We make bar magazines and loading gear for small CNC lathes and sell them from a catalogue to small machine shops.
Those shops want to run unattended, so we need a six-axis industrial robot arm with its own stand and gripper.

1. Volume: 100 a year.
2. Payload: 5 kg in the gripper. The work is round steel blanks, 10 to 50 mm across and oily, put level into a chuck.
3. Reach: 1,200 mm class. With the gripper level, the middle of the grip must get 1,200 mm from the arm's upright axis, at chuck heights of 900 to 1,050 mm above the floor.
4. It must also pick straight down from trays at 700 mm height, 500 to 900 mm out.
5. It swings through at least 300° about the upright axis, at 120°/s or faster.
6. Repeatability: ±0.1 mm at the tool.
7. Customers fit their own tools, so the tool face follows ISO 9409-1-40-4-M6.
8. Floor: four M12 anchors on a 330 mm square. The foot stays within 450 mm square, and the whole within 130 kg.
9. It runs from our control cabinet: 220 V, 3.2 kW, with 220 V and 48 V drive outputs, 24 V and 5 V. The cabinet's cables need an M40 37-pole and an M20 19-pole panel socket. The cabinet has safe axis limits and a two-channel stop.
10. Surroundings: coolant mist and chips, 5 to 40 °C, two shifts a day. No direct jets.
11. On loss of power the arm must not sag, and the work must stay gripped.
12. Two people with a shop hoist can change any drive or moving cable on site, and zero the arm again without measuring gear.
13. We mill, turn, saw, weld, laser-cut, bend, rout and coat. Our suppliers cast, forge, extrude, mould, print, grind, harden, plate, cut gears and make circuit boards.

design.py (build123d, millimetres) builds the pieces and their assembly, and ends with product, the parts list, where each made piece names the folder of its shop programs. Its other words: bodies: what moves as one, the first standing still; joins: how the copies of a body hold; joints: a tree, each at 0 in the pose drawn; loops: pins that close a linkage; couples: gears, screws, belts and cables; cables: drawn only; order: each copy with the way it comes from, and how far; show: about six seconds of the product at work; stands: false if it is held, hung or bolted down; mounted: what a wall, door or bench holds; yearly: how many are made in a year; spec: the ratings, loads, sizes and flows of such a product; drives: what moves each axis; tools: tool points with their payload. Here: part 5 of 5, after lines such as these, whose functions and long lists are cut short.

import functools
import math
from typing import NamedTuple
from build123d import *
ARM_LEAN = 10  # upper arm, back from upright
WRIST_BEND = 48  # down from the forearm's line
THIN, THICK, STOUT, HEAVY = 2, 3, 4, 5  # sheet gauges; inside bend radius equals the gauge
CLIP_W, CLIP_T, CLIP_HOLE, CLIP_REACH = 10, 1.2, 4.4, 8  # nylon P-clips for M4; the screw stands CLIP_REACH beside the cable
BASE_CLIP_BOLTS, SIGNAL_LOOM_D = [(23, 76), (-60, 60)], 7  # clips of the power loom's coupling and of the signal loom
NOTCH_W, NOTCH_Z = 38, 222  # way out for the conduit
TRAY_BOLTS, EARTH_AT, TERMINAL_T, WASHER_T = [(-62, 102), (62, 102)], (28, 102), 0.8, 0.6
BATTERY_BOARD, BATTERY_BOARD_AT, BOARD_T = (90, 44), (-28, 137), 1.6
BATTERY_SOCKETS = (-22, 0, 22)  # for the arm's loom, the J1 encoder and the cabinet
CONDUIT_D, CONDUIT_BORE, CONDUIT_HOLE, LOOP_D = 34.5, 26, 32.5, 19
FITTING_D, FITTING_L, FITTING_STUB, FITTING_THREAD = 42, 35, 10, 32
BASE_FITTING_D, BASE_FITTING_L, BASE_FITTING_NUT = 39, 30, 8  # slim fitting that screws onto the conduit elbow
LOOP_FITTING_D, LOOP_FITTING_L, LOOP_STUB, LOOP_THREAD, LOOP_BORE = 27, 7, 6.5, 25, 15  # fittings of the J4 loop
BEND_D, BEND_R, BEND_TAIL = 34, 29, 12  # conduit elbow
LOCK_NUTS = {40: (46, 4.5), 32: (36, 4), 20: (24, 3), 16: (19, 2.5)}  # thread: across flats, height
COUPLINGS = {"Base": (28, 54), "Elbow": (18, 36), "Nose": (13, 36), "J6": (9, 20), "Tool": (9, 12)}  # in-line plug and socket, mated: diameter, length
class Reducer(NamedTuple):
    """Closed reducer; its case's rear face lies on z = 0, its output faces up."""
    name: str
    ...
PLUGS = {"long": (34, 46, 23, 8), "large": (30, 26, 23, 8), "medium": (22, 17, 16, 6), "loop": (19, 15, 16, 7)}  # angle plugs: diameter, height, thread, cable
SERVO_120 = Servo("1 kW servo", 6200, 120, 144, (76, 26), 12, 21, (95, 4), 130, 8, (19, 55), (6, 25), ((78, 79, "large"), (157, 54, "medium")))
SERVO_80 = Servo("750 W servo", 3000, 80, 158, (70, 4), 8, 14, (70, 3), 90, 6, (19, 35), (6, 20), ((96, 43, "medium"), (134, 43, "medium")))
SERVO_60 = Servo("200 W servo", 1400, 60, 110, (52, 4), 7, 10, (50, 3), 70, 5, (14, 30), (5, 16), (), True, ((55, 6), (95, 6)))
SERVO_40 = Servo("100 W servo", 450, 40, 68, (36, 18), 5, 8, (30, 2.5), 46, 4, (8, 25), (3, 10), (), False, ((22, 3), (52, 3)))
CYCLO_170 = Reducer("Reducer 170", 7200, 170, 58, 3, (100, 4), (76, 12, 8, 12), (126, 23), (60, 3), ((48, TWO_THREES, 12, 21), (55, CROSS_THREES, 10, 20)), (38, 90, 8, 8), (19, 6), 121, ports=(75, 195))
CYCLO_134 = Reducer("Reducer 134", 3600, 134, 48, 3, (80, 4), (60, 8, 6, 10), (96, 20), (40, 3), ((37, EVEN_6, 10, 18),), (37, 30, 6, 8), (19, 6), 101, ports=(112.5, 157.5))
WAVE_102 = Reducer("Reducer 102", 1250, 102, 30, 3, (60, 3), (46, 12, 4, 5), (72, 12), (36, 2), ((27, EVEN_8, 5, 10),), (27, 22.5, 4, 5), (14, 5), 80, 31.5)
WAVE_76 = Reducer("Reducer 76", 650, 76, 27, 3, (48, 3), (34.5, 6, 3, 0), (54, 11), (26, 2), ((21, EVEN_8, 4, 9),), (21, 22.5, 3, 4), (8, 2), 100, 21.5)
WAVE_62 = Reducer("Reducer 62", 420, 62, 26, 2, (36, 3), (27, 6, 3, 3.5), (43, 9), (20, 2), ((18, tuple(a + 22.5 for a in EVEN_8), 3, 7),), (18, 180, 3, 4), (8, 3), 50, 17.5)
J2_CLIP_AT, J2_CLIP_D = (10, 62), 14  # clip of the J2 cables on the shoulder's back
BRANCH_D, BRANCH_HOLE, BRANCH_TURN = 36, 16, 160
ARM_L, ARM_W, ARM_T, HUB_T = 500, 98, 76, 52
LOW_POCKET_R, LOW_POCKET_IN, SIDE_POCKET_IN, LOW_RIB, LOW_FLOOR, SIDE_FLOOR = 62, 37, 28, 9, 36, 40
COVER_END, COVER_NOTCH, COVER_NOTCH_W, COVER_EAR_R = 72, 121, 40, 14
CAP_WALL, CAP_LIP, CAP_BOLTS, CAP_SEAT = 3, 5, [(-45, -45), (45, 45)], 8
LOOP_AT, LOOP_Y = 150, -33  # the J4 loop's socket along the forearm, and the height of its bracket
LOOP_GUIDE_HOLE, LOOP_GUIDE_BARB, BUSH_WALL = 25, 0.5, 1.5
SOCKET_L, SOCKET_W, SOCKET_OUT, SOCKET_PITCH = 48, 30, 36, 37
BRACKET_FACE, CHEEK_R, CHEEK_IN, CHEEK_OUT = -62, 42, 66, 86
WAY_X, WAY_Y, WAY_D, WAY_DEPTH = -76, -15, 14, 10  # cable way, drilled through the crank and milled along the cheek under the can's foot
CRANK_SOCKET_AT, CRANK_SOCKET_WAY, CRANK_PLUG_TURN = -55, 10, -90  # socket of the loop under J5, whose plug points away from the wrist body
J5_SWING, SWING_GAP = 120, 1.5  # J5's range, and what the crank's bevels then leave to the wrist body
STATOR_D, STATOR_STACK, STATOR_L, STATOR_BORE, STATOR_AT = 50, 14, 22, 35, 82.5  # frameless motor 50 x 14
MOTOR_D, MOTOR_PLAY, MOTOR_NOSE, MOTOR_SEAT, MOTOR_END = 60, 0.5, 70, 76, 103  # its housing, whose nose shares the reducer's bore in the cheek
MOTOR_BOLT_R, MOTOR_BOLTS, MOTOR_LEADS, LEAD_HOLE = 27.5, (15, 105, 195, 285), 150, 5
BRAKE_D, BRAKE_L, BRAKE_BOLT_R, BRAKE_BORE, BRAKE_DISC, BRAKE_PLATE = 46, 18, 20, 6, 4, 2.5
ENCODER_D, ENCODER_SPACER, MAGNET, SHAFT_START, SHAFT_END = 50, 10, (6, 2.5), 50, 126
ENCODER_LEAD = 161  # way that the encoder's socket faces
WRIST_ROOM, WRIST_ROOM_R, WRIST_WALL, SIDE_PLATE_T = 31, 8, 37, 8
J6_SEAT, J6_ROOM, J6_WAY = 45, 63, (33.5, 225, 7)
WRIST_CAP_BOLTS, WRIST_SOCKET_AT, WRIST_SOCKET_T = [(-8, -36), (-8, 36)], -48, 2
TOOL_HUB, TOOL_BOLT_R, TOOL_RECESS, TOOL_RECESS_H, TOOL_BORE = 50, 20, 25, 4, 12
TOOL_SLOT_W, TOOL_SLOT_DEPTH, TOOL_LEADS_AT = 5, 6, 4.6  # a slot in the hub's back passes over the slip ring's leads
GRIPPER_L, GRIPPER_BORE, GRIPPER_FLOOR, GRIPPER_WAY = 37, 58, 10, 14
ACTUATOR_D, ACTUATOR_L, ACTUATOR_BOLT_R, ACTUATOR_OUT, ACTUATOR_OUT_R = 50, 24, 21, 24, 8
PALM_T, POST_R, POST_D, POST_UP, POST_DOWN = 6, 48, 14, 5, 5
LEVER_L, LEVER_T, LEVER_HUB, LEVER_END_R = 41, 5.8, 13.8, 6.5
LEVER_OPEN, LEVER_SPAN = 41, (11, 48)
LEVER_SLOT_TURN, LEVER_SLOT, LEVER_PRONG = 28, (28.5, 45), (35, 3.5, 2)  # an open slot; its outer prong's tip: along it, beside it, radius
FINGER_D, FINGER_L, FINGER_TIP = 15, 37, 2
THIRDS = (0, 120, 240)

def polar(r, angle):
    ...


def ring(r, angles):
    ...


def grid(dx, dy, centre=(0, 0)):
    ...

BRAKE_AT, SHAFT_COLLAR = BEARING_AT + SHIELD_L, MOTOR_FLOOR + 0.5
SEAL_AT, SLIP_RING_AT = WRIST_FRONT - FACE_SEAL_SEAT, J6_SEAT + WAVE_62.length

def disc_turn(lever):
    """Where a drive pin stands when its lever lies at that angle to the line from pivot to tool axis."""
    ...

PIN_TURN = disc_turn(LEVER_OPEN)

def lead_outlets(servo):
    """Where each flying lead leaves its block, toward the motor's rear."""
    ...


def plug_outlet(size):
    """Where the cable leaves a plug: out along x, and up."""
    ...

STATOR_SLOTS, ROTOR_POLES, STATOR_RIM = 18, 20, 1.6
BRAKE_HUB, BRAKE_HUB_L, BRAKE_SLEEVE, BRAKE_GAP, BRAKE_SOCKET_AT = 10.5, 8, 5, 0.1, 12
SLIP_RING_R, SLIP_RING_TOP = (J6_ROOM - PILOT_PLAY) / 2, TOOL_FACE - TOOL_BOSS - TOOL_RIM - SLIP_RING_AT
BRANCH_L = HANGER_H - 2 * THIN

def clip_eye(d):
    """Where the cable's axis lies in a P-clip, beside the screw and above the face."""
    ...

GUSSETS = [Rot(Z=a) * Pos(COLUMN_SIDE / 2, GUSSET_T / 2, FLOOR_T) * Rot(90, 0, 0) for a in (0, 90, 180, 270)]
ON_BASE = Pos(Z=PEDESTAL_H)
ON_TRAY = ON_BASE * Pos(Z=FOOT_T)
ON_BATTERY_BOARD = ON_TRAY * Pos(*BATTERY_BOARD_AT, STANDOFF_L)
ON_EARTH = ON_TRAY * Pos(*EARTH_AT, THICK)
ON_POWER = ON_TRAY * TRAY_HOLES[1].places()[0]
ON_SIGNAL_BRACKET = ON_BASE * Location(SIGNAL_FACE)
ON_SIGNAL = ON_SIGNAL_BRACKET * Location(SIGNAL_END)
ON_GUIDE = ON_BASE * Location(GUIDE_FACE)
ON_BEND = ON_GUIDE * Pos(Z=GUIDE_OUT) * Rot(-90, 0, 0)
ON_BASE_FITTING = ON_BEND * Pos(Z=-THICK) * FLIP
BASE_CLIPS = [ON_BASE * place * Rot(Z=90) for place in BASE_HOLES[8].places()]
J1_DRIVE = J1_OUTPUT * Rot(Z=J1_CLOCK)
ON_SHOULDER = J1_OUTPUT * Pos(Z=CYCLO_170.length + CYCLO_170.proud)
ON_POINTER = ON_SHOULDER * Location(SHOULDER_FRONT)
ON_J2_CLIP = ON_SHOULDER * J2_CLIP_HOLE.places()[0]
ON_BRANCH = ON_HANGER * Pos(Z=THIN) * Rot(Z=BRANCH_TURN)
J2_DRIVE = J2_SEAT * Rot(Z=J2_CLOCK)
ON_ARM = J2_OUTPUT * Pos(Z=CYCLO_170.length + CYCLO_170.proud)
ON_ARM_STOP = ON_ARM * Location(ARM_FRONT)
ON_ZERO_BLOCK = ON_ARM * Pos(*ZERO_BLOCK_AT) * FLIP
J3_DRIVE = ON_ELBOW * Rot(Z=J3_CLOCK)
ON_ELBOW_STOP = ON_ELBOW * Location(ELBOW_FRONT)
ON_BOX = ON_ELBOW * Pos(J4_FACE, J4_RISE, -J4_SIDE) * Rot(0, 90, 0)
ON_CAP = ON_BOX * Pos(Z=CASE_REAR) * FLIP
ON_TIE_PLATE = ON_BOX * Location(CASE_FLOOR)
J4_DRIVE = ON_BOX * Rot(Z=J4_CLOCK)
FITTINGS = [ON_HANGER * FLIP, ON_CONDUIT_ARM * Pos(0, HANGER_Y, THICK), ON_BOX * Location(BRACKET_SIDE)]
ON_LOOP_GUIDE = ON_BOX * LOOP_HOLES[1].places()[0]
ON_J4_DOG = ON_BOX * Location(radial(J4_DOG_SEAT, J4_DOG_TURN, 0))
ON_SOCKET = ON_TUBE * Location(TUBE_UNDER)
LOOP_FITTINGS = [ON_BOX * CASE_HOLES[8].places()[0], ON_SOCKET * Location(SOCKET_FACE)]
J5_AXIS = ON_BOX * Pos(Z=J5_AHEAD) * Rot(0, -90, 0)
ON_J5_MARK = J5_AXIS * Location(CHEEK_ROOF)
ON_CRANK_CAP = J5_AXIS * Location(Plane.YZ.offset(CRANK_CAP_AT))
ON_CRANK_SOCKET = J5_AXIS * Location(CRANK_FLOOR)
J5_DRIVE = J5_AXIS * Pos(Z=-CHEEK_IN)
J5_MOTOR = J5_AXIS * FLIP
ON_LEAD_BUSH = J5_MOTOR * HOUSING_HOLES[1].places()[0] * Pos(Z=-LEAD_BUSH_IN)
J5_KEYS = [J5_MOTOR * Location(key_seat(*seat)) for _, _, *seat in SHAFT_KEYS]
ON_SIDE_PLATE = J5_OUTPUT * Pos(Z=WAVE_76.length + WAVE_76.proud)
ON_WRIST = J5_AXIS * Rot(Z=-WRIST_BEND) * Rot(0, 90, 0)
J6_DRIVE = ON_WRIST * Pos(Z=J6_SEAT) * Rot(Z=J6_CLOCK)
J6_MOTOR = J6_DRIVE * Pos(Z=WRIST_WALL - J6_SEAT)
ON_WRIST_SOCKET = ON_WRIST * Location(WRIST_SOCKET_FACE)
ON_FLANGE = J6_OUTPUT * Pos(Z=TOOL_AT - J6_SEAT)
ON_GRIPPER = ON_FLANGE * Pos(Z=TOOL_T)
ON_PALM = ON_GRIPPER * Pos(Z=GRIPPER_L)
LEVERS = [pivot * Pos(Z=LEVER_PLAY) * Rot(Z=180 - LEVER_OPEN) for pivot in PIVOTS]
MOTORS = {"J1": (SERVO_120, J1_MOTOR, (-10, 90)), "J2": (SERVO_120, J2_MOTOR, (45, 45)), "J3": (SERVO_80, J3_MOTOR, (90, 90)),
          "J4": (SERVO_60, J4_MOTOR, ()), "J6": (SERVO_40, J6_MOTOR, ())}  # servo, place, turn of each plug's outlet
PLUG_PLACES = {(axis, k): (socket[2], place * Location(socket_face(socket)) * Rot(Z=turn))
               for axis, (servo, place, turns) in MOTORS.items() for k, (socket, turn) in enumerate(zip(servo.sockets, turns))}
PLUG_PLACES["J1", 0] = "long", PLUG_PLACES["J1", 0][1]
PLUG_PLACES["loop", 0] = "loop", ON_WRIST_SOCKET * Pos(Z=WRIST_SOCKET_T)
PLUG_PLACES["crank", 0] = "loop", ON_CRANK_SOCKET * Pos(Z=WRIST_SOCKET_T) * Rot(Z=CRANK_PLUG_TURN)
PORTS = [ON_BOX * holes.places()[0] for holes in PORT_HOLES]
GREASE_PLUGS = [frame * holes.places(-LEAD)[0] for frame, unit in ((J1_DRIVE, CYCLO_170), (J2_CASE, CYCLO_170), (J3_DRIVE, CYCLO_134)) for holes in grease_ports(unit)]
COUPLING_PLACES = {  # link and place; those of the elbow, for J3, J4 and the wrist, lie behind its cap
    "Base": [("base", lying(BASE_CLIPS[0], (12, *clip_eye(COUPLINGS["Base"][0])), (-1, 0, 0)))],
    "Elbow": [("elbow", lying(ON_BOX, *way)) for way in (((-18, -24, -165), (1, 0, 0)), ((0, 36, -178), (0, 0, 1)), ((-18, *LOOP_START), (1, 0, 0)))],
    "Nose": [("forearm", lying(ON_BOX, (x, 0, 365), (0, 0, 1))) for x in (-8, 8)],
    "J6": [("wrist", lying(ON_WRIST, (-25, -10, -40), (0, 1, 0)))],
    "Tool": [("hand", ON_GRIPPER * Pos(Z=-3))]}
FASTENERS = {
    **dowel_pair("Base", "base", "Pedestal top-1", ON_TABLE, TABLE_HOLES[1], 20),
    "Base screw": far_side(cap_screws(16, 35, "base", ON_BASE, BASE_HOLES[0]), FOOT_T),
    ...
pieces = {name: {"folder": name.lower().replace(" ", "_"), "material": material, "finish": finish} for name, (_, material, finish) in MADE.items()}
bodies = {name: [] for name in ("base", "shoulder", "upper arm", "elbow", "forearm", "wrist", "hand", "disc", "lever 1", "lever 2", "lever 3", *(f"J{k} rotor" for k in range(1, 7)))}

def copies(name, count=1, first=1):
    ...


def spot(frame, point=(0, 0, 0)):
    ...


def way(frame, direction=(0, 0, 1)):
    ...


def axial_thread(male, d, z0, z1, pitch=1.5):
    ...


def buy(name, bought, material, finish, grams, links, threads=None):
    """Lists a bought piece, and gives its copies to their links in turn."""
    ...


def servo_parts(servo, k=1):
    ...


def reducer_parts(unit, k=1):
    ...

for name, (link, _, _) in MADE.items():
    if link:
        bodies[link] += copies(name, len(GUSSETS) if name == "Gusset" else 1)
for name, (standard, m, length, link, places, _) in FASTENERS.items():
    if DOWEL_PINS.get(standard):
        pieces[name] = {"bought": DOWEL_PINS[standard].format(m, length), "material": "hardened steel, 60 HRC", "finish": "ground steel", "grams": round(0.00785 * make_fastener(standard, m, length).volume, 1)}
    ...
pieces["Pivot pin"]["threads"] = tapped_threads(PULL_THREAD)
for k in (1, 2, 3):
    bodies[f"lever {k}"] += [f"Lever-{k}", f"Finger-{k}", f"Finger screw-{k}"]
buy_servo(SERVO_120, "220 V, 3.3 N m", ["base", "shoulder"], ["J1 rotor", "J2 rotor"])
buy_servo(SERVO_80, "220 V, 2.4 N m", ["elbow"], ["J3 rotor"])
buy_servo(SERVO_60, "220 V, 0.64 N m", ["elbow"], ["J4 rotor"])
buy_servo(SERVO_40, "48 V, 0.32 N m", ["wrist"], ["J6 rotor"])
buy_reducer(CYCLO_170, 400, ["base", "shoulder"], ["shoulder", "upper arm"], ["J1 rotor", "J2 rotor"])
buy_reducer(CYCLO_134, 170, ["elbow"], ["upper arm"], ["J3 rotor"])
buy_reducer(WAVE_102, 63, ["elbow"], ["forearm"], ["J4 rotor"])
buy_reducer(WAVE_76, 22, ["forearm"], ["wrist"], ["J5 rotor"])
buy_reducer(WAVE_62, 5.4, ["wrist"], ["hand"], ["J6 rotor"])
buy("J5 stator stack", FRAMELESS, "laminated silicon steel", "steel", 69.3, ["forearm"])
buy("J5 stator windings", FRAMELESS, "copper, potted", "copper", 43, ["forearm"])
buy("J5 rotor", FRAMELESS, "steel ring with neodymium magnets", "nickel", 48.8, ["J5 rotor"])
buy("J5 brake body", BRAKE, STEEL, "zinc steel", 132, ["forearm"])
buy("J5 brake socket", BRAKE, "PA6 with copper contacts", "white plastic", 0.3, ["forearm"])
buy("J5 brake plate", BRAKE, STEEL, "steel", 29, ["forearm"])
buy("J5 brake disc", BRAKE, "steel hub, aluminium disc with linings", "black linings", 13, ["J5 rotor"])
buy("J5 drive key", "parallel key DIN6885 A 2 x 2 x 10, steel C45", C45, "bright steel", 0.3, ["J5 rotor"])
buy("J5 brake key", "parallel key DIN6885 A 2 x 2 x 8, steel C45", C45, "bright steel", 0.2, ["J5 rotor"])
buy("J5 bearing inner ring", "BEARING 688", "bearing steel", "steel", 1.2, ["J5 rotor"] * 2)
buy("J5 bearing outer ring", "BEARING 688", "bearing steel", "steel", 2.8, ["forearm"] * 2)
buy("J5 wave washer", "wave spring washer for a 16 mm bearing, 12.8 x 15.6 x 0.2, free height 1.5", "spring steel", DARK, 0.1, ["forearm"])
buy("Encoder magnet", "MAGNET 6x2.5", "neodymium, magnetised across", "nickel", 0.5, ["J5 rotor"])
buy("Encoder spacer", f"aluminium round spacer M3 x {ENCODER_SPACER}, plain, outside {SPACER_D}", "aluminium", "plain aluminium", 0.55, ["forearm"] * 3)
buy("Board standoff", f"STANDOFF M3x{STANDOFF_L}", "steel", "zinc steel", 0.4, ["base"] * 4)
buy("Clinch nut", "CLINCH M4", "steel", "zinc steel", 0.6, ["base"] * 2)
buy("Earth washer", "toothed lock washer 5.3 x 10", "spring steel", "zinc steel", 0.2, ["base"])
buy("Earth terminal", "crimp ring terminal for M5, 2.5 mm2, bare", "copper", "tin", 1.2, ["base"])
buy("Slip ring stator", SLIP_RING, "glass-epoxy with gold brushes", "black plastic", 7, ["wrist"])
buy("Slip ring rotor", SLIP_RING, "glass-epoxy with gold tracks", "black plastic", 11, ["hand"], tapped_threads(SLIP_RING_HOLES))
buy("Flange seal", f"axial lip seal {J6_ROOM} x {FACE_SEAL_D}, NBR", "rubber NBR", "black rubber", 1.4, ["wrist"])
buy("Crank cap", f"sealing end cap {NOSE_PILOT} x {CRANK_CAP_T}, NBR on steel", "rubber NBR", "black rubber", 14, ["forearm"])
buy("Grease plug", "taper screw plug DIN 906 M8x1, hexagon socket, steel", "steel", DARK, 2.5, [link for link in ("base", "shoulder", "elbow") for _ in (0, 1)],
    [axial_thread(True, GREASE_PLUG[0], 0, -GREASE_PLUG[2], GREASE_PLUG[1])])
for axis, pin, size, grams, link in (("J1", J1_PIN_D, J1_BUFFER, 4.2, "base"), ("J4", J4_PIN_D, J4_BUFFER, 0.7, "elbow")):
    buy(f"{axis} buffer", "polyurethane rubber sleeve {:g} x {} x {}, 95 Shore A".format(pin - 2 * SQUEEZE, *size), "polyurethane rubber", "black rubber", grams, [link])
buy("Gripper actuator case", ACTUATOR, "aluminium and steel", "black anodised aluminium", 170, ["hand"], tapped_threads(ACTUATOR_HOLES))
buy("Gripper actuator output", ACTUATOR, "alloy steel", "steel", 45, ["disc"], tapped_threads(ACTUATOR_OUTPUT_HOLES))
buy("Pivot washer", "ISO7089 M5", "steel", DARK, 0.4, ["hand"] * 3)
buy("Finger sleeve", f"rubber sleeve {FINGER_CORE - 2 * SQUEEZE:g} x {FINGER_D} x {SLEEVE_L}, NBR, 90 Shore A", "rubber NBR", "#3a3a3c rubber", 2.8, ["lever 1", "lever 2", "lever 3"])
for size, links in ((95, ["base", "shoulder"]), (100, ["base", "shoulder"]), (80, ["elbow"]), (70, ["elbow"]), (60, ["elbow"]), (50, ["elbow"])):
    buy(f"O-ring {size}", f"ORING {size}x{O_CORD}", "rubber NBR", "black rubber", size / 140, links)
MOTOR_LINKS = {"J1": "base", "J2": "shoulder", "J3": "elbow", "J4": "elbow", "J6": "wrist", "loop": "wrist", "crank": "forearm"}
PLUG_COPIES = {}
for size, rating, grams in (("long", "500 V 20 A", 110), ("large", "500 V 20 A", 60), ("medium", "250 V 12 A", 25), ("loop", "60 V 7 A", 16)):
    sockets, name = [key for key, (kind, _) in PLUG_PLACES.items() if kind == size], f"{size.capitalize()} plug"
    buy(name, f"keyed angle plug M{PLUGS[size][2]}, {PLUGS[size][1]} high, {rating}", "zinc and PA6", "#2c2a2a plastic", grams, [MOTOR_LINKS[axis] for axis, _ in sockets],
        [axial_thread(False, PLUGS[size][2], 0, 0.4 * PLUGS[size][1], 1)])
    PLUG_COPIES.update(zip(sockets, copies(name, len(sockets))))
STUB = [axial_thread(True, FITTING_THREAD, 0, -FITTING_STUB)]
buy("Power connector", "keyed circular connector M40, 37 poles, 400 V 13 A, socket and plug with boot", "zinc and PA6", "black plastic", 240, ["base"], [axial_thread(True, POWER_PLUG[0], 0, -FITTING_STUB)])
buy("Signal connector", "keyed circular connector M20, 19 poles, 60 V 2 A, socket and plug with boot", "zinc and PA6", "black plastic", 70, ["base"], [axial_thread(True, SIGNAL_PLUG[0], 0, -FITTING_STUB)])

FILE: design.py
buy("Wrist socket", "keyed hybrid panel socket M16, 60 V, 3 poles of 7 A and 12 of 2 A", "brass and PA6", "nickel", 12, ["wrist", "forearm"],
    [axial_thread(True, PLUGS["loop"][2], 0, -CAP_WALL - 4, 1), axial_thread(True, PLUGS["loop"][2], WRIST_SOCKET_T, WRIST_SOCKET_T + 0.4 * PLUGS["loop"][1], 1)])
for kind, rating, grams in (("Base", "250 V, 8 poles of 13 A and 22 of 5 A", 55), ("Elbow", "250 V, 6 poles of 9 A and 18 of 3 A", 16), ("Nose", "60 V, 3 poles of 8 A and 12 of 2 A", 8),
                            ("J6", "60 V, 3 poles of 6 A and 6 of 1 A", 2), ("Tool", "60 V, 4 poles of 3 A", 1.2)):
    buy(f"{kind} coupling", "keyed in-line plug and socket {} x {}, {}".format(*COUPLINGS[kind], rating), "PA6 with copper contacts", "black plastic", grams, [link for link, _ in COUPLING_PLACES[kind]])
for size, pitch, grams, link in ((16, 1, 2.4, "wrist"), (20, 1.5, 4, "base"), (32, 1.5, 10, "elbow"), (40, 1.5, 22, "base")):
    buy(f"Lock nut M{size}", "hex lock nut M{}x{}, {} across flats, {} high".format(size, pitch, *LOCK_NUTS[size]), "brass", "black nickel", grams, [link], [axial_thread(False, size, 0, LOCK_NUTS[size][1], pitch)])
buy("Conduit elbow", "conduit elbow M32, 90 degrees", "PA6", "black plastic", 35, ["base"], STUB)
buy("Conduit seal", f"rubber seal for a {NOTCH_W} mm notch round a {BEND_D} mm pipe, cut to drawing from 8 mm sheet, EPDM", "rubber EPDM", "black rubber", 4.5, ["base"])
buy("Conduit fitting", "straight fitting M32 for 34.5 corrugated conduit", "PA6", "black plastic", 30, ["shoulder", "shoulder", "elbow"], STUB)
buy("Base fitting", "straight locking fitting with inside thread M32 for 34.5 corrugated conduit", "PA6", "black plastic", 11, ["base"], [axial_thread(False, FITTING_THREAD, 0, BASE_FITTING_NUT)])
buy("Loop fitting", "short locking fitting M25 for 19 corrugated conduit", "PA6", "black plastic", 4, ["elbow", "forearm"], [axial_thread(True, LOOP_THREAD, 0, -LOOP_STUB)])
buy("Branch sleeve", "conduit coupler M32 with side outlet", "PA6", "black plastic", 10, ["shoulder"], [axial_thread(False, FITTING_THREAD, 0, BRANCH_L)])
buy("Conduit saddle", "conduit saddle 35, two holes", "galvanised steel", "zinc steel", 22, ["upper arm"])
buy("Loop guide", f"nylon snap bush for a {LOOP_GUIDE_HOLE} mm hole", "PA6", "black plastic", 1.3, ["elbow"])
buy("Port bush", "rubber cable grommet, push-in, for a 28 mm hole", "rubber EPDM", "black rubber", 1.7, ["elbow"] * 2)
buy("Lead bush", f"rubber cable sleeve, push-in, for a {LEAD_HOLE} mm hole", "silicone", "black rubber", 0.06, ["forearm"])
for name, d, link in (("J2 cable clip", J2_CLIP_D, "shoulder"), ("Coupling clip", COUPLINGS["Base"][0], "base"), ("Signal loom clip", SIGNAL_LOOM_D, "base")):
    buy(name, f"nylon P-clip {d} mm, {CLIP_W} wide, M4, black", "PA6", "black plastic", 0.4 + 0.047 * d, [link])
for name in ("J2 cable clip", "Coupling clip", "Signal loom clip", "Loop guide", "J5 wave washer"):  # bands, legs and waves that spring
    pieces[name]["flexible"] = True
buy("Hole plug", "push-in plug for a 14 mm hole, flat head 17", "silicone", "white rubber", 0.5, ["elbow"] * 4)


# ---------------------------------------------------------------- axes
class Drive(NamedTuple):
    on: str
    moves: str
    frame: Location  # the reducer's seat
    span: tuple
    unit: Reducer
    copy: int
    motor: tuple  # stator and rotor
    rated: float
    peak: float
    speed: float


def servo_pair(servo, k=1):
    return f"{servo.name} stator-{k}", f"{servo.name} rotor-{k}"


# Torques are the lower of the motor's, through its gearing at 80 per cent (cycloidal) or 70 (strain wave), and the reducer's own.
# The ranges are the controller's, whose safe limits also guard J2 and the raised end of J3. Hard stops follow at 170.7 degrees on J1 and 170.9 on J4, both on buffers, and 10 past
# the folded end of J3. Each bears its drive's peak torque; one that was struck at full speed is renewed.
# Mastering: J2 by a 10 pin through the shoulder into the arm, J3 against its stop, J4 with its dog against a 6 pin in the J4 plate, J1, J5 and J6 by their marks;
# the motor's own encoder then gives the place within its turn.
AXES = {"J1": Drive("base", "shoulder", J1_DRIVE, (-170, 170), CYCLO_170, 1, servo_pair(SERVO_120), 320, 960, 145),
        "J2": Drive("shoulder", "upper arm", J2_DRIVE, (-110 - ARM_LEAN, 60 - ARM_LEAN), CYCLO_170, 2, servo_pair(SERVO_120, 2), 320, 960, 145),
        "J3": Drive("upper arm", "elbow", J3_DRIVE, (-50, 133), CYCLO_134, 1, servo_pair(SERVO_80), 170, 425, 175),
        "J4": Drive("elbow", "forearm", J4_DRIVE, (-170, 170), WAVE_102, 1, servo_pair(SERVO_60), 35, 100, 225),
        "J5": Drive("forearm", "wrist", J5_DRIVE, (WRIST_BEND - J5_SWING, WRIST_BEND + J5_SWING), WAVE_76, 1, ("J5 stator stack-1", "J5 rotor-1"), 22, 54, 180),
        "J6": Drive("wrist", "hand", J6_DRIVE, (-360, 360), WAVE_62, 1, servo_pair(SERVO_40), 5.4, 18, 360)}
# The gripper takes work from 9 to 58 across, and closes 2 further to squeeze its sleeves. It closes with its peak torque, which the brake then holds: 115 N or more on each finger.
GRIP_SPAN, PAYLOAD = tuple(round(disc_turn(lever) - PIN_TURN, 1) for lever in LEVER_SPAN), 5


def hinge(name, on, moves, frame, span=None, at=(0, 0, 0)):
    return {"name": name, "type": "hinge", "on": on, "moves": moves, "at": spot(frame, at), "axis": way(frame), **({"range": list(span)} if span else {})}


joints, couples, drives = [], [], []
for axis, d in AXES.items():
    case_moves = axis == "J3"  # the elbow carries the J3 motor and the reducer's case
    joints += [hinge(axis, d.on, d.moves, d.frame, d.span, (0, 0, 0.6 * d.unit.length)), hinge(f"{axis} rotor", d.moves if case_moves else d.on, f"{axis} rotor", d.frame)]
    slow = f"{d.unit.name} flexspline-{d.copy}" if d.unit.teeth_r else f"{d.unit.name} disc-{2 * d.copy}"
    couples.append({"follows": f"{axis} rotor", "drive": axis, "ratio": d.unit.ratio * (1 if case_moves else -1), "between": [f"{d.unit.name} input-{d.copy}", slow], "unit": True})
    drives.append({"joint": axis, "by": list(d.motor), "rated": d.rated, "peak": d.peak, "speed": d.speed, "brake": axis != "J6"})
joints += [hinge("grip", "hand", "disc", ON_PALM, GRIP_SPAN), *(hinge(f"finger {k}", "hand", f"lever {k}", lever, at=(0, 0, LEVER_HUB / 2)) for k, lever in enumerate(LEVERS, 1))]
drives.append({"joint": "grip", "by": ["Gripper actuator case-1", "Gripper actuator output-1"], "rated": 5, "peak": 11, "speed": 90, "brake": True})
loops = [{"between": [f"lever {k}", "disc"], "type": "slot", "at": spot(pin, (0, 0, 7)), "axis": way(pin), "along": way(lever, (*polar(1, LEVER_SLOT_TURN), 0))}
         for k, (lever, pin) in enumerate(zip(LEVERS, FASTENERS["Drive pin"].places), 1)]

# The pedestal has MAG fillets. The forearm and the outer ring of the J5 motor's rear bearing are bonded with retaining compound, that motor's other parts with epoxy.
# The wrist's side plate and cap are bedded in liquid gasket, which also stops the mouth of the tool flange's slot round the leads.
joins = [["Column-1", "Floor plate-1", "weld"], ["Pedestal top-1", "Column-1", "weld"], *([gusset, other, "weld"] for gusset in copies("Gusset", 4) for other in ("Column-1", "Floor plate-1")),
         ["Forearm root-1", "Forearm tube-1", "glue"], ["Forearm nose-1", "Forearm tube-1", "glue"],
         ["J5 stator stack-1", "J5 motor housing-1", "glue"], ["J5 rotor-1", "J5 shaft-1", "glue"], ["Magnet holder-1", "J5 shaft-1", "glue"], ["Encoder magnet-1", "Magnet holder-1", "glue"],
         *([inner, "J5 shaft-1", "press"] for inner in copies("J5 bearing inner ring", 2)), ["J5 bearing outer ring-1", "J5 end shield-1", "glue"],
         *([pin, kind.tight_in, "press"] for name, kind in FASTENERS.items() if kind.tight_in for pin in copies(name, len(kind.places))),
         *([f"{axis} buffer-1", f"{axis} stop pin-1", "press"] for axis in ("J1", "J4")),
         *([plug, "Elbow case-1", "press"] for plug in copies("Hole plug", 4) + copies("Port bush", 2)), ["Loop guide-1", "Loop bracket-1", "snap"],
         ["Crank cap-1", "Wrist bracket-1", "press"], ["Lead bush-1", "J5 motor housing-1", "press"], ["Flange seal-1", "Wrist body-1", "press"], *([f"Finger sleeve-{k}", f"Finger-{k}", "press"] for k in (1, 2, 3)),
         ["Coupling clip-1", "Base coupling-1", "clamp"],
         ["Conduit seal-1", "Base-1", "glue"], ["Conduit seal-1", "Conduit elbow-1", "press"],
         *([insert, "Connector tray-1", "press"] for insert in copies("Board standoff", 4) + copies("Clinch nut", 2))]


# ---------------------------------------------------------------- order of assembly
def put(names, frame=Location(), travel=40, direction=(0, 0, 1)):
    return {"put": [f"{n}-1" if n[0] != "@" and not n.rpartition("-")[2].isdigit() else n for n in ([names] if isinstance(names, str) else names)], "from": way(frame, direction), "travel": travel}


def first(*names):
    return {"put": put(names)["put"]}


def back(names, frame, travel=40):
    return put(names, frame, travel, (0, 0, -1))


def group(name, *steps):
    return {"group": name, "steps": flat(steps)}


def flat(steps):
    return [s for step in steps for s in (step if isinstance(step, list) else [step])]


def fasten(name, extra=5):
    """One step for all fasteners of that name which come from the same side."""
    steps = {}
    for copy, place in zip(copies(name, len(FASTENERS[name].places)), FASTENERS[name].places):
        steps.setdefault(tuple(round(v, 2) for v in way(place)), put([], place, FASTENERS[name].length + extra))["put"].append(copy)
    return list(steps.values())


def fasten_from_aside(name, centre, extra=5):
    """Screws that are brought in sideways, from outside the circle that they stand on."""
    kind = FASTENERS[name]
    steps = []
    for copy, place in zip(copies(name, len(kind.places)), kind.places):
        axis, out = Vector(way(place)), place.position - centre.position
        steps.append({"put": [copy], "path": [list(axis * (kind.length + extra)), list((out - axis * out.dot(axis)).normalized() * 120)]})
    return steps


def fit_motor(axis, k=1):
    servo, place, _ = MOTORS[axis]
    return flat([back(f"O-ring {servo.pilot[0]}-{k}", place, 10), back(servo_parts(servo, k), place, servo.shaft[1] + 50), fasten(f"{axis} motor screw")])


def fit_plugs(axis):
    return put([PLUG_COPIES[axis, k] for k in (0, 1)], PLUG_PLACES[axis, 0][1], 15)


def fit_reducer(axis):
    d = AXES[axis]
    seal = f"O-ring {d.unit.spigot[0]}"  # the seats of J5 and J6 lie inside the closed wrist, and need none
    ports = [k for k in (2 * int(axis[1]) - 2, 2 * int(axis[1]) - 1) if d.unit.ports]
    return [*([put(f"{seal}-{d.copy}", d.frame, 10)] if seal in pieces else []), put(reducer_parts(d.unit, d.copy), d.frame, 60), *fasten(f"{axis} case screw"),
            *(put(f"Grease plug-{k + 1}", GREASE_PLUGS[k], 12) for k in ports)]


def pin_pair(name):
    return fasten(f"{name} dowel") + fasten(f"{name} diamond pin")


def j5_bearing(k):
    return [f"J5 bearing inner ring-{k}", f"J5 bearing outer ring-{k}"]


order = flat([
    first("Floor plate"), put("Column"), *(put(gusset, place, 40, (1, 1, 0)) for gusset, place in zip(copies("Gusset", 4), GUSSETS)), put("Pedestal top"),
    pin_pair("Base"), put("Base"), fasten("Base screw"),
    group("tray", first("Connector tray"), back(copies("Board standoff", 4), ON_TRAY, 15), back(copies("Clinch nut", 2), ON_TRAY, 10), put("Power connector", ON_POWER), back("Lock nut M40", ON_POWER, 30),
          {"put": ["Battery board-1"], "path": [[0, 0, 5], [0, -60, 0]]}, fasten("Battery board screw")),
    put("@tray", travel=60), fasten("Tray screw"), put("Earth washer"), put("Earth terminal"), fasten("Earth screw"),
    group("base coupling", first("Base coupling"), put("Coupling clip", BASE_CLIPS[0], 30, (1, 0, 0))), put("@base coupling"), put("Signal loom clip"), fasten("Base clip screw"),
    group("J1 drive", first("Top plate"), fit_reducer("J1"), fit_motor("J1"), fit_plugs("J1")),
    group("guide", first("Conduit guide"), put("Conduit elbow", ON_BEND, 20)), put("@guide", ON_GUIDE), fasten("Guide screw"), put("Base fitting", ON_BASE_FITTING, 15),
    put("Conduit seal", travel=20, direction=(0, 1, 0)),
    fasten("J1 stop pin"), fasten("Top plate diamond pin"), put("@J1 drive", travel=200), fasten("Top plate screw"), put("J1 buffer"),
    put("Connector cover", travel=150, direction=(0, 1, 0)), fasten("Connector cover screw"),
    group("signal", first("Signal bracket"), put("Signal connector", ON_SIGNAL), back("Lock nut M20", ON_SIGNAL, 15)), put("@signal", ON_SIGNAL_BRACKET, 80), fasten("Signal bracket screw"),

    group("shoulder", first("Shoulder"), fasten("J1 output dowel"), fasten("J1 dog dowel"), back("J1 stop dog", ON_SHOULDER), fasten("J1 dog screw"), put("J1 zero pointer", ON_POINTER), fasten("J1 pointer screw")),
    put("@shoulder", travel=70), {"put": copies("J1 output screw", 3), "path": [[0, 0, 32], [0, 80, 0]]}, {"put": copies("J1 output screw", 3, 4), "path": [[0, 0, 32], [0, -80, 0]]},
    fit_reducer("J2"), fit_motor("J2", 2), fit_plugs("J2"), put("J2 cable clip", ON_J2_CLIP, 10), fasten("J2 clip screw"),
    group("hanger", first("Conduit hanger"), put("Branch sleeve", direction=(0, -1, 0), travel=60), put("Conduit fitting-1", FITTINGS[0]), put("Conduit arm"), put("Conduit fitting-2")),
    put("@hanger"), fasten("Conduit arm screw"),

    group("upper arm", first("Upper arm"), fasten("J2 output dowel"), fasten("J3 output dowel"), put("Arm stop", ON_ARM_STOP), fasten("Arm stop screw"), put("Zero block", ON_ZERO_BLOCK), fasten("Zero block screw")),
    put("@upper arm", ON_ARM, 10), fasten("J2 output screw"),
    group("J3 drive", first("Elbow plate"), fit_reducer("J3"), fit_motor("J3"), fit_plugs("J3"), pin_pair("Elbow stop"), put("Elbow stop", ON_ELBOW_STOP), fasten("Elbow stop screw"),
          pin_pair("Elbow case")),
    back("@J3 drive", ON_ARM, 60), fasten("J3 output screw"),
    group("case", first("Elbow case"), put("Tie plate", ON_TIE_PLATE, 10), fasten("Tie plate screw"), put("Loop fitting-1", LOOP_FITTINGS[0], 15)),
    put("@case", ON_BOX, direction=(0, 1, 0)), fasten("Elbow case screw", 100), put(copies("Hole plug", 4), ON_BOX, 10, (0, 1, 0)),
    put("Port bush-1", PORTS[0], 15), put("Port bush-2", PORTS[1], 15),
    group("J4 drive", first("J4 plate"), fasten("J4 stop pin"), put("J4 buffer", ON_BOX, 15), fit_reducer("J4"), fit_motor("J4")),
    group("elbow bracket", first("Elbow bracket"), put("Conduit fitting-3", FITTINGS[2]), back("Lock nut M32", FITTINGS[2], 15)),
    group("loop bracket", first("Loop bracket"), put("Loop guide", ON_LOOP_GUIDE, 15)),
    pin_pair("J4 plate"), put("@J4 drive", ON_BOX, 130), put("@elbow bracket", ON_BOX, 130), fasten("J4 plate screw"),
    put("@loop bracket", ON_BOX, direction=(1, 0, 0)), fasten("Loop bracket screw"),
    back(copies("Elbow coupling", 3), ON_BOX, 70), put("Elbow cap", ON_CAP), fasten("Elbow cap screw", 40),

    group("adapter", first("J4 adapter"), fasten("J4 output dowel"), fasten("Forearm root dowel")),
    put("@adapter", ON_BOX), fasten("J4 output screw"), put("J4 stop dog", ON_J4_DOG, 20), fasten("J4 dog screw"),
    group("forearm", first("Forearm root"), put("Forearm tube", ON_BOX), put("Forearm nose", ON_BOX), fasten("Root cross pin"), fasten("Nose cross pin"),
          put("Loop socket", ON_SOCKET), fasten("Loop socket screw"), put("Loop fitting-2", ON_SOCKET, 20)),
    put("@forearm", ON_BOX), fasten_from_aside("Forearm root screw", ON_BOX, 30), put(copies("Nose coupling", 2), ON_BOX, 70),

    group("side plate", first("Wrist side plate"), fasten("J5 output dowel")),
    group("J5 gear", first(*reducer_parts(WAVE_76)), put("@side plate", ON_SIDE_PLATE), fasten("J5 output screw")),
    group("wrist cap", first("Wrist cap"), put("Wrist socket-1", ON_WRIST_SOCKET, 15), back("Lock nut M16", ON_WRIST_SOCKET, 10), put("Loop plug-1", ON_WRIST_SOCKET, 10)),
    group("flange", first("Tool flange"), fasten("J6 output dowel"), fasten("Tool dowel")),
    group("wrist body", first("Wrist body"), fit_reducer("J6"), back(servo_parts(SERVO_40), J6_MOTOR, 80), fasten("J6 motor screw", 70), pin_pair("Side plate"), put("@J5 gear", ON_WRIST, direction=(1, 0, 0)),
          fasten("Side plate screw"), back("J6 coupling", ON_WRIST, 20), back("@wrist cap", ON_WRIST), fasten("Wrist cap screw", 25),
          put(["Slip ring stator", "Slip ring rotor"], ON_WRIST, 15), fasten("Slip ring set screw"), put("Flange seal", ON_WRIST, 10),
          put("@flange", ON_WRIST), fasten("J6 output screw", 10), fasten("Slip ring screw")),
    group("J5 housing", first("J5 motor housing"), put("Lead bush", ON_LEAD_BUSH, 10), put(["J5 stator stack", "J5 stator windings"], J5_MOTOR), put("J5 wave washer", J5_MOTOR)),
    group("J5 shaft", first("J5 shaft"), put("J5 rotor", J5_MOTOR, 60), back(j5_bearing(2), J5_MOTOR), put(j5_bearing(1), J5_MOTOR), put("J5 drive key", J5_KEYS[0], 10)),
    group("magnet", first("Magnet holder"), put("Encoder magnet", J5_MOTOR, 10)),
    group("J5 can", first("J5 can"), back("J5 gasket", J5_MOTOR, 10)),
    group("wrist", first("Wrist bracket"), put("Crank cap", ON_CRANK_CAP, 12), put("Wrist socket-2", ON_CRANK_SOCKET, 15), put("Loop plug-2", ON_CRANK_SOCKET, 10),
          put("@wrist body", J5_AXIS, 130), fasten("J5 case screw"), put("@J5 housing", J5_MOTOR),
          put("@J5 shaft", J5_MOTOR, 60), put("J5 end shield", J5_MOTOR, 50), fasten("J5 shield screw"), put("J5 brake key", J5_KEYS[1], 10),
          put(["J5 brake body", "J5 brake socket", "J5 brake plate", "J5 brake disc"], J5_MOTOR), put("@magnet", J5_MOTOR, 10), put(copies("Encoder spacer", 3), J5_MOTOR, 10), put("Encoder board", J5_MOTOR, 10),
          fasten("J5 brake screw"), put("@J5 can", J5_MOTOR, 60), fasten("J5 can screw"), put("J5 zero plate", ON_J5_MARK, 10), fasten("J5 zero plate screw")),
    fasten("Forearm nose dowel"), put("@wrist", ON_BOX), fasten_from_aside("Forearm nose screw", ON_BOX, 20),

    # The hand is built and tried on the bench. It comes off whole by six screws from outside and its coupling, which lays the tool screws bare.
    group("gripper body", first("Gripper body"), fasten("Palm dowel")), put("@gripper body", ON_WRIST), fasten("Tool screw", 35), put("Tool coupling", ON_WRIST, 45),
    group("disc", first("Drive disc"), fasten("Drive pin")),
    *(group(f"lever {k}", first(f"Finger-{k}"), back(f"Finger sleeve-{k}", ON_PALM), back(f"Lever-{k}", ON_PALM), back(f"Finger screw-{k}", ON_PALM, 20)) for k in (1, 2, 3)),
    group("hand", first("Gripper palm"), fasten("Pivot pin"), back(["Gripper actuator case", "Gripper actuator output"], ON_PALM), fasten("Actuator screw"), put("@disc", ON_PALM), fasten("Disc screw"),
          *(put(f"@lever {k}", ON_PALM, 20) for k in (1, 2, 3)), put(copies("Pivot washer", 3), ON_PALM, 10), fasten("Pivot screw")),
    put("@hand", ON_PALM), fasten("Palm screw"),
    put("Conduit saddle", ON_ARM, 50), fasten("Saddle screw", 40), put("Arm cover", ON_ARM), fasten("Arm cover screw")])


# ---------------------------------------------------------------- cables
def run(d, *stretches, finish="#2a2a2a plastic"):
    """A cable. Each stretch: link, frame, and rows of a point and its direction in that frame."""
    return {"d": d, "finish": finish, "through": [[link, spot(frame, row[:3]), way(frame, row[3:])] for link, frame, *rows in stretches for row in rows]}


def to_plug(axis, k, *stretches):
    size, place = PLUG_PLACES[axis, k]
    return run(PLUGS[size][3], *stretches, (MOTOR_LINKS[axis], place, (*plug_outlet(size), -1, 0, 0)))


def to_lead(axis, k, *stretches):
    servo, place, _ = MOTORS[axis]
    return run(servo.leads[k][1], *stretches, (MOTOR_LINKS[axis], place * lead_outlets(servo)[k], (0, 0, 0, 0, 0, 1)))


def into(kind, k=0, x=0, y=0):
    return *COUPLING_PLACES[kind][k], (x, y, 0, 0, 0, 1)


def out_of(kind, k=0, x=0, y=0):
    return *COUPLING_PLACES[kind][k], (x, y, COUPLINGS[kind][1], 0, 0, 1)


def through_clip(link, place, d, aside=0):
    y, z = clip_eye(d)
    return link, place, *((x, y + aside, z, -1, 0, 0) for x in (CLIP_W / 2, -CLIP_W / 2))


def board_socket(k, heading):
    return "base", ON_BATTERY_BOARD, (BATTERY_SOCKETS[k], -BATTERY_BOARD[1] / 2, BOARD_T + 2.5, 0, heading, 0)


CONDUIT = "#3a3a3a plastic"
CONDUIT_Z = LOW_FLOOR + CONDUIT_D / 2 + 0.5
GRIPPER_LEADS = grid(1.2, 1.2)  # 48 V, 0 V and the bus pair
WRIST_LOOMS = ((6, -3.5), (7, 3))  # for J5, and for J6 and the gripper: diameter, place beside the conduit's axis


def j5_lead(d, across, layer, *end):
    """From its coupling in the forearm's nose, through the crank, and along the cheek under the can's foot; end: its way on from the motor's housing."""
    x, y, z = WAY_X + layer, across - WAY_Y, CHEEK_OUT - WAY_DEPTH / 2 - layer
    return run(d, out_of("Nose", 0, layer, -across / 2), ("forearm", J5_MOTOR, (x, y, 20, 0, 0, 1), (x, y, z - 9, 0, 0, 1), (x + 9, y, z, 1, 0, 0), (-42, y, z, 1, 0, 0), *end))


def actuator_lead(up, aside):
    """From the tool coupling, in a turn under the actuator that is long enough to draw the coupling out."""
    z, rear = (GRIPPER_FLOOR + GRIPPER_L - ACTUATOR_L) / 2, GRIPPER_L - ACTUATOR_L
    turn = [(8, 0, 30), (13, 90, 180), (13, 180, 270), (14, 270, 330), (22, 330, 30)]  # radius, angle, heading
    rows = [(*map(sum, zip(polar(r, a), polar(aside, heading - 90))), z + up, *polar(1, heading), 0) for r, a, heading in turn]
    return run(1.1, out_of("Tool", 0, -up, -aside), ("hand", ON_GRIPPER, *rows[:-1], (*rows[-1][:2], rear - 0.6 + up, *rows[-1][3:5], 0.3)))


# Supply rails, all from the cabinet behind its 16 A breaker. Its two-channel stop relay takes the drives' torque off (STO) and opens the brake rail.
#   220 V drive outputs, by the power connector (13 A a pole, peaks for a second): J1 and J2 5 A, 15 A peak, 1.5 mm2; J3 4 A, 12 A peak, 0.75 mm2; J4 1.5 A, 4.5 A peak, 0.5 mm2.
#     Each has an earth core to its motor, and so to its link; the base has an earth screw. Nothing beyond the elbow carries more than 48 V.
#   48 V drive outputs, by the power connector: the frameless J5 motor 4 A, 8 A peak, 0.75 mm2; J6 1.7 A, 5.6 A peak, 0.5 mm2.
#   48 V behind a 1.6 A fuse of its own, and a bus pair, for the gripper's driver: 0.65 A, and 1.4 A while it closes; its poles and slip ring ways bear 2 A.
#   24 V, by the power connector: one switched output with a 1.25 A fuse for each brake (J1, J2 0.8 A; J3 0.5 A; J4, J5 0.3 A), 0.25 mm2.
#   5 V 1 A, by the signal connector and the battery board's fuse: six encoders, each with an RS-485 pair to its drive; the board's 3.6 V cell of 2.6 Ah keeps them counting turns.
# All cores have thin ETFE walls: 2.0 across at 1.5 mm2, 1.5 at 0.75, 1.3 at 0.5, 1.0 at 0.25. The power loom has 30 of them.
# Ways: J1 straight from the connectors. The others by the power and signal looms into the conduit; J2 leaves it at the branch sleeve, J3 and J4 at the elbow case.
#   J5 (phases, brake, encoder board), J6 and the gripper's supply and bus go on through the loop under the forearm; J6 and gripper through the loop under J5;
#   the gripper through the slip ring.
# Each length that flexes is made up on the bench, and is changed by its plugs: the large conduit with its fittings and brackets, from the base coupling and the battery board
#   to the J2 plugs and the elbow couplings; the J4 loop, from there to the nose couplings; the J5 loop, between the two wrist sockets.
cables = [
    # Corrugated conduit, locked in a fitting at each end: J1 loop, upper arm, J4 loop. For its joint's whole swing the J1 loop is 570 long and trails round the base
    run(CONDUIT_D, ("base", ON_BASE_FITTING, (0, 0, BASE_FITTING_L, 0, 0, 1)), ("base", ON_BASE, (-8, -145, 124, -2, -0.6, -3), (-62, -136, 100, -4, 2.4, -0.3), (-145, -76, 102, -4, 2.8, 0.5), (-184, -57, 135, 0, -0.3, 1)),
        ("shoulder", ON_BASE, (-139, -87, 167, 4, -3, 1.5), (-45, -154, 206, 4, -3, 2.5)), ("shoulder", FITTINGS[0], (0, 0, FITTING_L, 0, 0, -1)), finish=CONDUIT),

    run(CONDUIT_D, ("shoulder", FITTINGS[1], (0, 0, FITTING_L, 0, 0, 1)),
        ("upper arm", ON_ARM, (45, 2, 98, 2, 0, -1), (COVER_NOTCH + 45, 0, CONDUIT_Z, 1, 0, 0), (ARM_L - COVER_NOTCH - 35, 0, CONDUIT_Z, 1, 0, 0), (450, -2, 92, 4, 0, 3)),
        ("elbow", ON_BOX, (-219, -112, -70, 0, 1, 0)), ("elbow", FITTINGS[2], (0, 0, FITTING_L, 0, 0, -1)), finish=CONDUIT),
    # The J4 loop slides through its guide: the bow beside the elbow case pays out what the 300 under the forearm lack of the 465 at J4's limit
    run(LOOP_D, ("elbow", LOOP_FITTINGS[0], (0, 0, LOOP_FITTING_L, 0, 0, 1)), ("elbow", ON_BOX, (215, 5, -80, 1, 0.1, 3), (215, 7, 68, -1, 0.1, 3), (135, 9, 138, -1, 0, 0)),
        ("elbow", ON_LOOP_GUIDE, (1, 0, BUSH_WALL, -0.22, 0, -1), (-1, 0, -HEAVY - 3, -0.22, 0, -1)), ("elbow", ON_BOX, (49, -70, 178, -3, -1, 3)),
        ("forearm", ON_BOX, (-15, -80, 229, -4, -0.6, 3), (-49, -83, 225, -1, 0.3, -1.3), (-27, -72, 181, 2, 1, -3)), ("forearm", LOOP_FITTINGS[1], (0, 0, LOOP_FITTING_L, 0, 0, -1)), finish=CONDUIT),
    # base: power loom, signal lead, signal loom, J1
    run(14, ("base", ON_POWER, (7, 0, -FITTING_STUB, 0, 0, -1)), into("Base")),
    run(14, out_of("Base"), ("base", ON_BASE, (28, -30, 42, -1, -3, 1), (5, -74, 108, 0, 0, 1), (5, -74, 184, 0, 0, 1), (5, -112, 224, 0, -1, 0))),
    run(6, ("base", ON_SIGNAL, (0, 0, -FITTING_STUB, 0, 0, -1)), ("base", ON_BASE, (72, 39, 80, -1, 0, -1.2), (30, 50, 58, -3, 1, -0.6), (-4, 84, 38, -0.3, 2, -1)), board_socket(2, 1)),
    run(SIGNAL_LOOM_D, board_socket(0, -1), through_clip("base", BASE_CLIPS[1], SIGNAL_LOOM_D), ("base", ON_BASE, (-35, -10, 36, 1, -4, 1), (-7, -74, 105, 0, 0, 1), (-7, -74, 194, 0, 0, 1), (-7, -102, 222, 0, -1, 0))),
    run(3.5, ("base", ON_POWER, (8, -11, -FITTING_STUB, 0, 0, -1)), ("base", ON_EARTH, (0, 20, WASHER_T + 2.5, 0, -1, 0)), finish="#9bbf1e plastic"),  # earth
    to_plug("J1", 0, ("base", ON_POWER, (-7, 0, -FITTING_STUB, 0, 0, -1)), ("base", ON_BASE, (58, 130, 54, 0, -1, 0.1), (50, 97, 88, 0, 0, 1))),
    to_plug("J1", 1, board_socket(1, -1), ("base", ON_BASE, (-24, 80, 58, 1, -1, 4))),
    # shoulder: J2
    to_plug("J2", 0, ("shoulder", ON_BRANCH, (BRANCH_D / 2 - 2, 0, BRANCH_L / 2 + 4, 1, 0, 0)),
            ("shoulder", ON_SHOULDER, (-107, -80, 14, -1, 4, 2)), through_clip("shoulder", ON_J2_CLIP, J2_CLIP_D, 3), ("shoulder", ON_SHOULDER, (-108, 75, 85, 0, 2, 1.3), (-60, 196, 165, 2, 1, 2), (5, 178, 207, 1, -1, 0))),
    to_plug("J2", 1, ("shoulder", ON_BRANCH, (BRANCH_D / 2 - 2, 0, BRANCH_L / 2 - 3, 1, 0, 0)),
            ("shoulder", ON_SHOULDER, (-107, -80, 6, -1, 4, 2)), through_clip("shoulder", ON_J2_CLIP, J2_CLIP_D, -4), ("shoulder", ON_SHOULDER, (-107, 79, 74, 0, 2, 1), (-52, 212, 138, 2, 1, 2), (0, 226, 170, 1, -0.3, 0.2))),
    # elbow: J3, J4 and the wrist, each to its coupling and on from there
    run(8, ("elbow", FITTINGS[2], (-4, 3, -FITTING_STUB, 0, 0, -1)), ("elbow", ON_BOX, (-57, -32, -43, 2, 0.3, -1), (-40, -26, -72, 0, 0, -1), (-41, -24, -140, 0, 0, -1)), into("Elbow", 0)),
    run(7, ("elbow", FITTINGS[2], (5, -6, -FITTING_STUB, 0, 0, -1)), ("elbow", ON_BOX, (-57, -25, -36, 3, 1, -0.5), (-38, 10, -62, 0, 1, -1), (-40, 22, -170, 0, 0, -1), (-21, 29, -201, 3, 1, 0)), into("Elbow", 1)),
    run(9, ("elbow", FITTINGS[2], (5, 4, -FITTING_STUB, 0, 0, -1)), ("elbow", ON_BOX, (-58, -23, -44, 6, 0.7, -1), (-35, -15, -71, 0, 0.3, -1), (-46, 0, -132, 0, 0, -1)), into("Elbow", 2)),
    *(to_plug("J3", k, out_of("Elbow", 0, across), ("elbow", ON_BOX, (41, y, -140, 0, 0, 1), (40, y, -66, 0, 0, 1), (58, y - 2, -43, 3, -0.5, 1), bow))
      for k, across, y, bow in ((0, -3.2, -29, (88, -50, -64, 0, -1, -1.5)), (1, 3.2, -22, (112, -45, -72, 1, -2, -2)))),
    *(to_lead("J4", k, out_of("Elbow", 1, 3.5 * side)) for k, side in enumerate((-1, 1))),
    *(run(d, out_of("Elbow", 2, aside), ("elbow", LOOP_FITTINGS[0], (aside, 0, -LOOP_STUB, 0, 0, 1))) for d, aside in WRIST_LOOMS),
    # forearm: the two looms; from the first the J5 motor's three phases, its brake's two leads and its encoder, from the second the cores to the crank's socket
    *(run(d, ("forearm", ON_BOX, (aside, LOOP_STUB - SOCKET_OUT, LOOP_AT, 0, 1, 0), (2 * aside, -4, LOOP_AT + 28, 0, 0, 1)), into("Nose", k)) for k, (d, aside) in enumerate(WRIST_LOOMS)),
    *(j5_lead(1.5, across, 2, *((*polar(r, MOTOR_LEADS + fan), CHEEK_OUT - WAY_DEPTH / 2 + rise, *polar(-1, MOTOR_LEADS), 0) for r in (MOTOR_D / 2 + 1, STATOR_D / 2 - STATOR_RIM)))
      for across, fan, rise in ((5.5, -1.7, -0.6), (4, 0, 0.9), (2.5, 1.7, -0.6))),
    *(j5_lead(1.2, across, -1.5, (*polar(32.5, angle), CHEEK_OUT + 6, 0, 0, 1), (*polar(32, angle), BRAKE_AT, 0, 0, 1), (*polar(BRAKE_D / 2 + 5, angle), BRAKE_AT + BRAKE_SOCKET_AT, *polar(-1, angle), 0.5))
      for across, angle in ((4, 146), (2.5, 149))),
    j5_lead(2.5, -0.5, -1, (*polar(32.5, 154), CHEEK_OUT + 8, 0, 0, 1), (*polar(32.5, 154), BRAKE_AT + BRAKE_SOCKET_AT, 0, 0, 1),
            (*polar(ENCODER_D / 2, ENCODER_LEAD), BRAKE_AT + BRAKE_L + ENCODER_SPACER - 1.5, *polar(-1, ENCODER_LEAD), 0.5)),
    *(run(2.5, out_of("Nose", 1, x, y), ("forearm", J5_MOTOR, (WAY_X + x, y - WAY_Y + 3.5, 30, 0, 0, 1), (WAY_X + x, y - WAY_Y + 3.5, -CRANK_SOCKET_AT - 9 - y, 0, 0, 1)),
          ("forearm", ON_CRANK_SOCKET, (x, y, -CAP_WALL - 4, 0, 0, 1))) for x, y in ring(1.5, THIRDS)),
    # loop under J5, 290 long; in the wrist: J6 and the slip ring; in the hand: the gripper
    to_plug("loop", 0, ("forearm", PLUG_PLACES["crank", 0][1], (*plug_outlet("loop"), 1, 0, 0)),
            ("forearm", J5_AXIS, (-66, -68, -112, 5, -6, -6), (-42, -92, -120, 7, -7, 3), (-23, -104, -93, 2, 0, 10), (-28, -90, -62, -4, 7, 6), (-48, -52, -45, -4, 9, 1))),
    *(run(2.5, ("wrist", ON_WRIST_SOCKET, (2, side, -CAP_WALL - 4, 0, 0, -1)), ("wrist", ON_WRIST, (19, -13, side - 46, -1, -2, 0.3), (-2, -23, side - 43, -1, 0, 0.1), (-17, -21, side - 41, -2, 1, 0.1)), into("J6", 0, side))
      for side in (-1.5, 1.5)),
    *(to_lead("J6", k, out_of("J6", 0, side), ("wrist", ON_WRIST, way_on)) for k, side, way_on in ((0, 1.6, (-17, 24, -27, 1, 0.3, 2)), (1, -1.6, (-10, 24, -39, 1, 0, 0.5)))),
    *(run(1.1, ("wrist", ON_WRIST_SOCKET, (5.5 + y, x, -CAP_WALL - 4, 0, 0, -1)),
          ("wrist", ON_WRIST, (21 + y, -19, x - 40, -0.4, -1, 1), (8, y - 26, x - 22, -1, 0, 1), (x - 20, y - 26, 20, -0.2, 0, 1), *((*polar(J6_WAY[0] + y, J6_WAY[1] + 2 * x), z, 0, 0, 1) for z in (WRIST_WALL, SLIP_RING_AT - 3)),
           (*polar(SLIP_RING_R, J6_WAY[1] + 2 * x), SLIP_RING_AT + 1.5 + y, *polar(-1, J6_WAY[1]), 1))) for x, y in GRIPPER_LEADS),
    *(run(1.1, ("hand", ON_FLANGE, *((x, r, TOOL_LEADS_AT + y, 0, -1, 0) for r in (TOOL_HUB / 2, TOOL_BORE / 2 - 1))), into("Tool", 0, x, -y)) for x, y in GRIPPER_LEADS),
    *(actuator_lead(*place) for place in GRIPPER_LEADS)]

product = {
    "name": "Six-axis machine-loading arm on a pedestal, with three-finger gripper",
    "yearly": 100,
    "pieces": pieces, "bodies": bodies, "joins": joins, "joints": joints, "couples": couples, "loops": loops, "drives": drives,
    "tools": [{"on": "Gripper palm-1", "at": spot(ON_PALM, (0, 0, PALM_T + POST_UP + LEVER_T + FINGER_L / 2)), "payload_kg": PAYLOAD}],
    "cables": cables,
    "order": order,
    "show": [{"move": {"J1": -45, "J2": -45, "J3": 5, "J5": -2, "grip": GRIP_SPAN[1]}, "seconds": 1.4},
             {"move": {"grip": -10}, "seconds": 0.5},
             {"move": {"J1": 10, "J2": -5, "J3": 25, "J4": 45, "J5": 20, "J6": 90}, "seconds": 1.2},
             {"move": {"J1": 60, "J2": -40, "J3": 35, "J4": 90, "J5": -30, "J6": 180}, "seconds": 1.2},
             {"move": {"grip": GRIP_SPAN[1]}, "seconds": 0.5},
             {"move": {axis: 0 for axis in (*AXES, "grip")}, "seconds": 1.5}],
    "stands": False, "mounted": ["Floor plate-1"],
    "spec": {"grams": 118000,
             "volts": 220, "watts": 3200, "mates": [["Tool flange-1", "PCD 40"]]}}
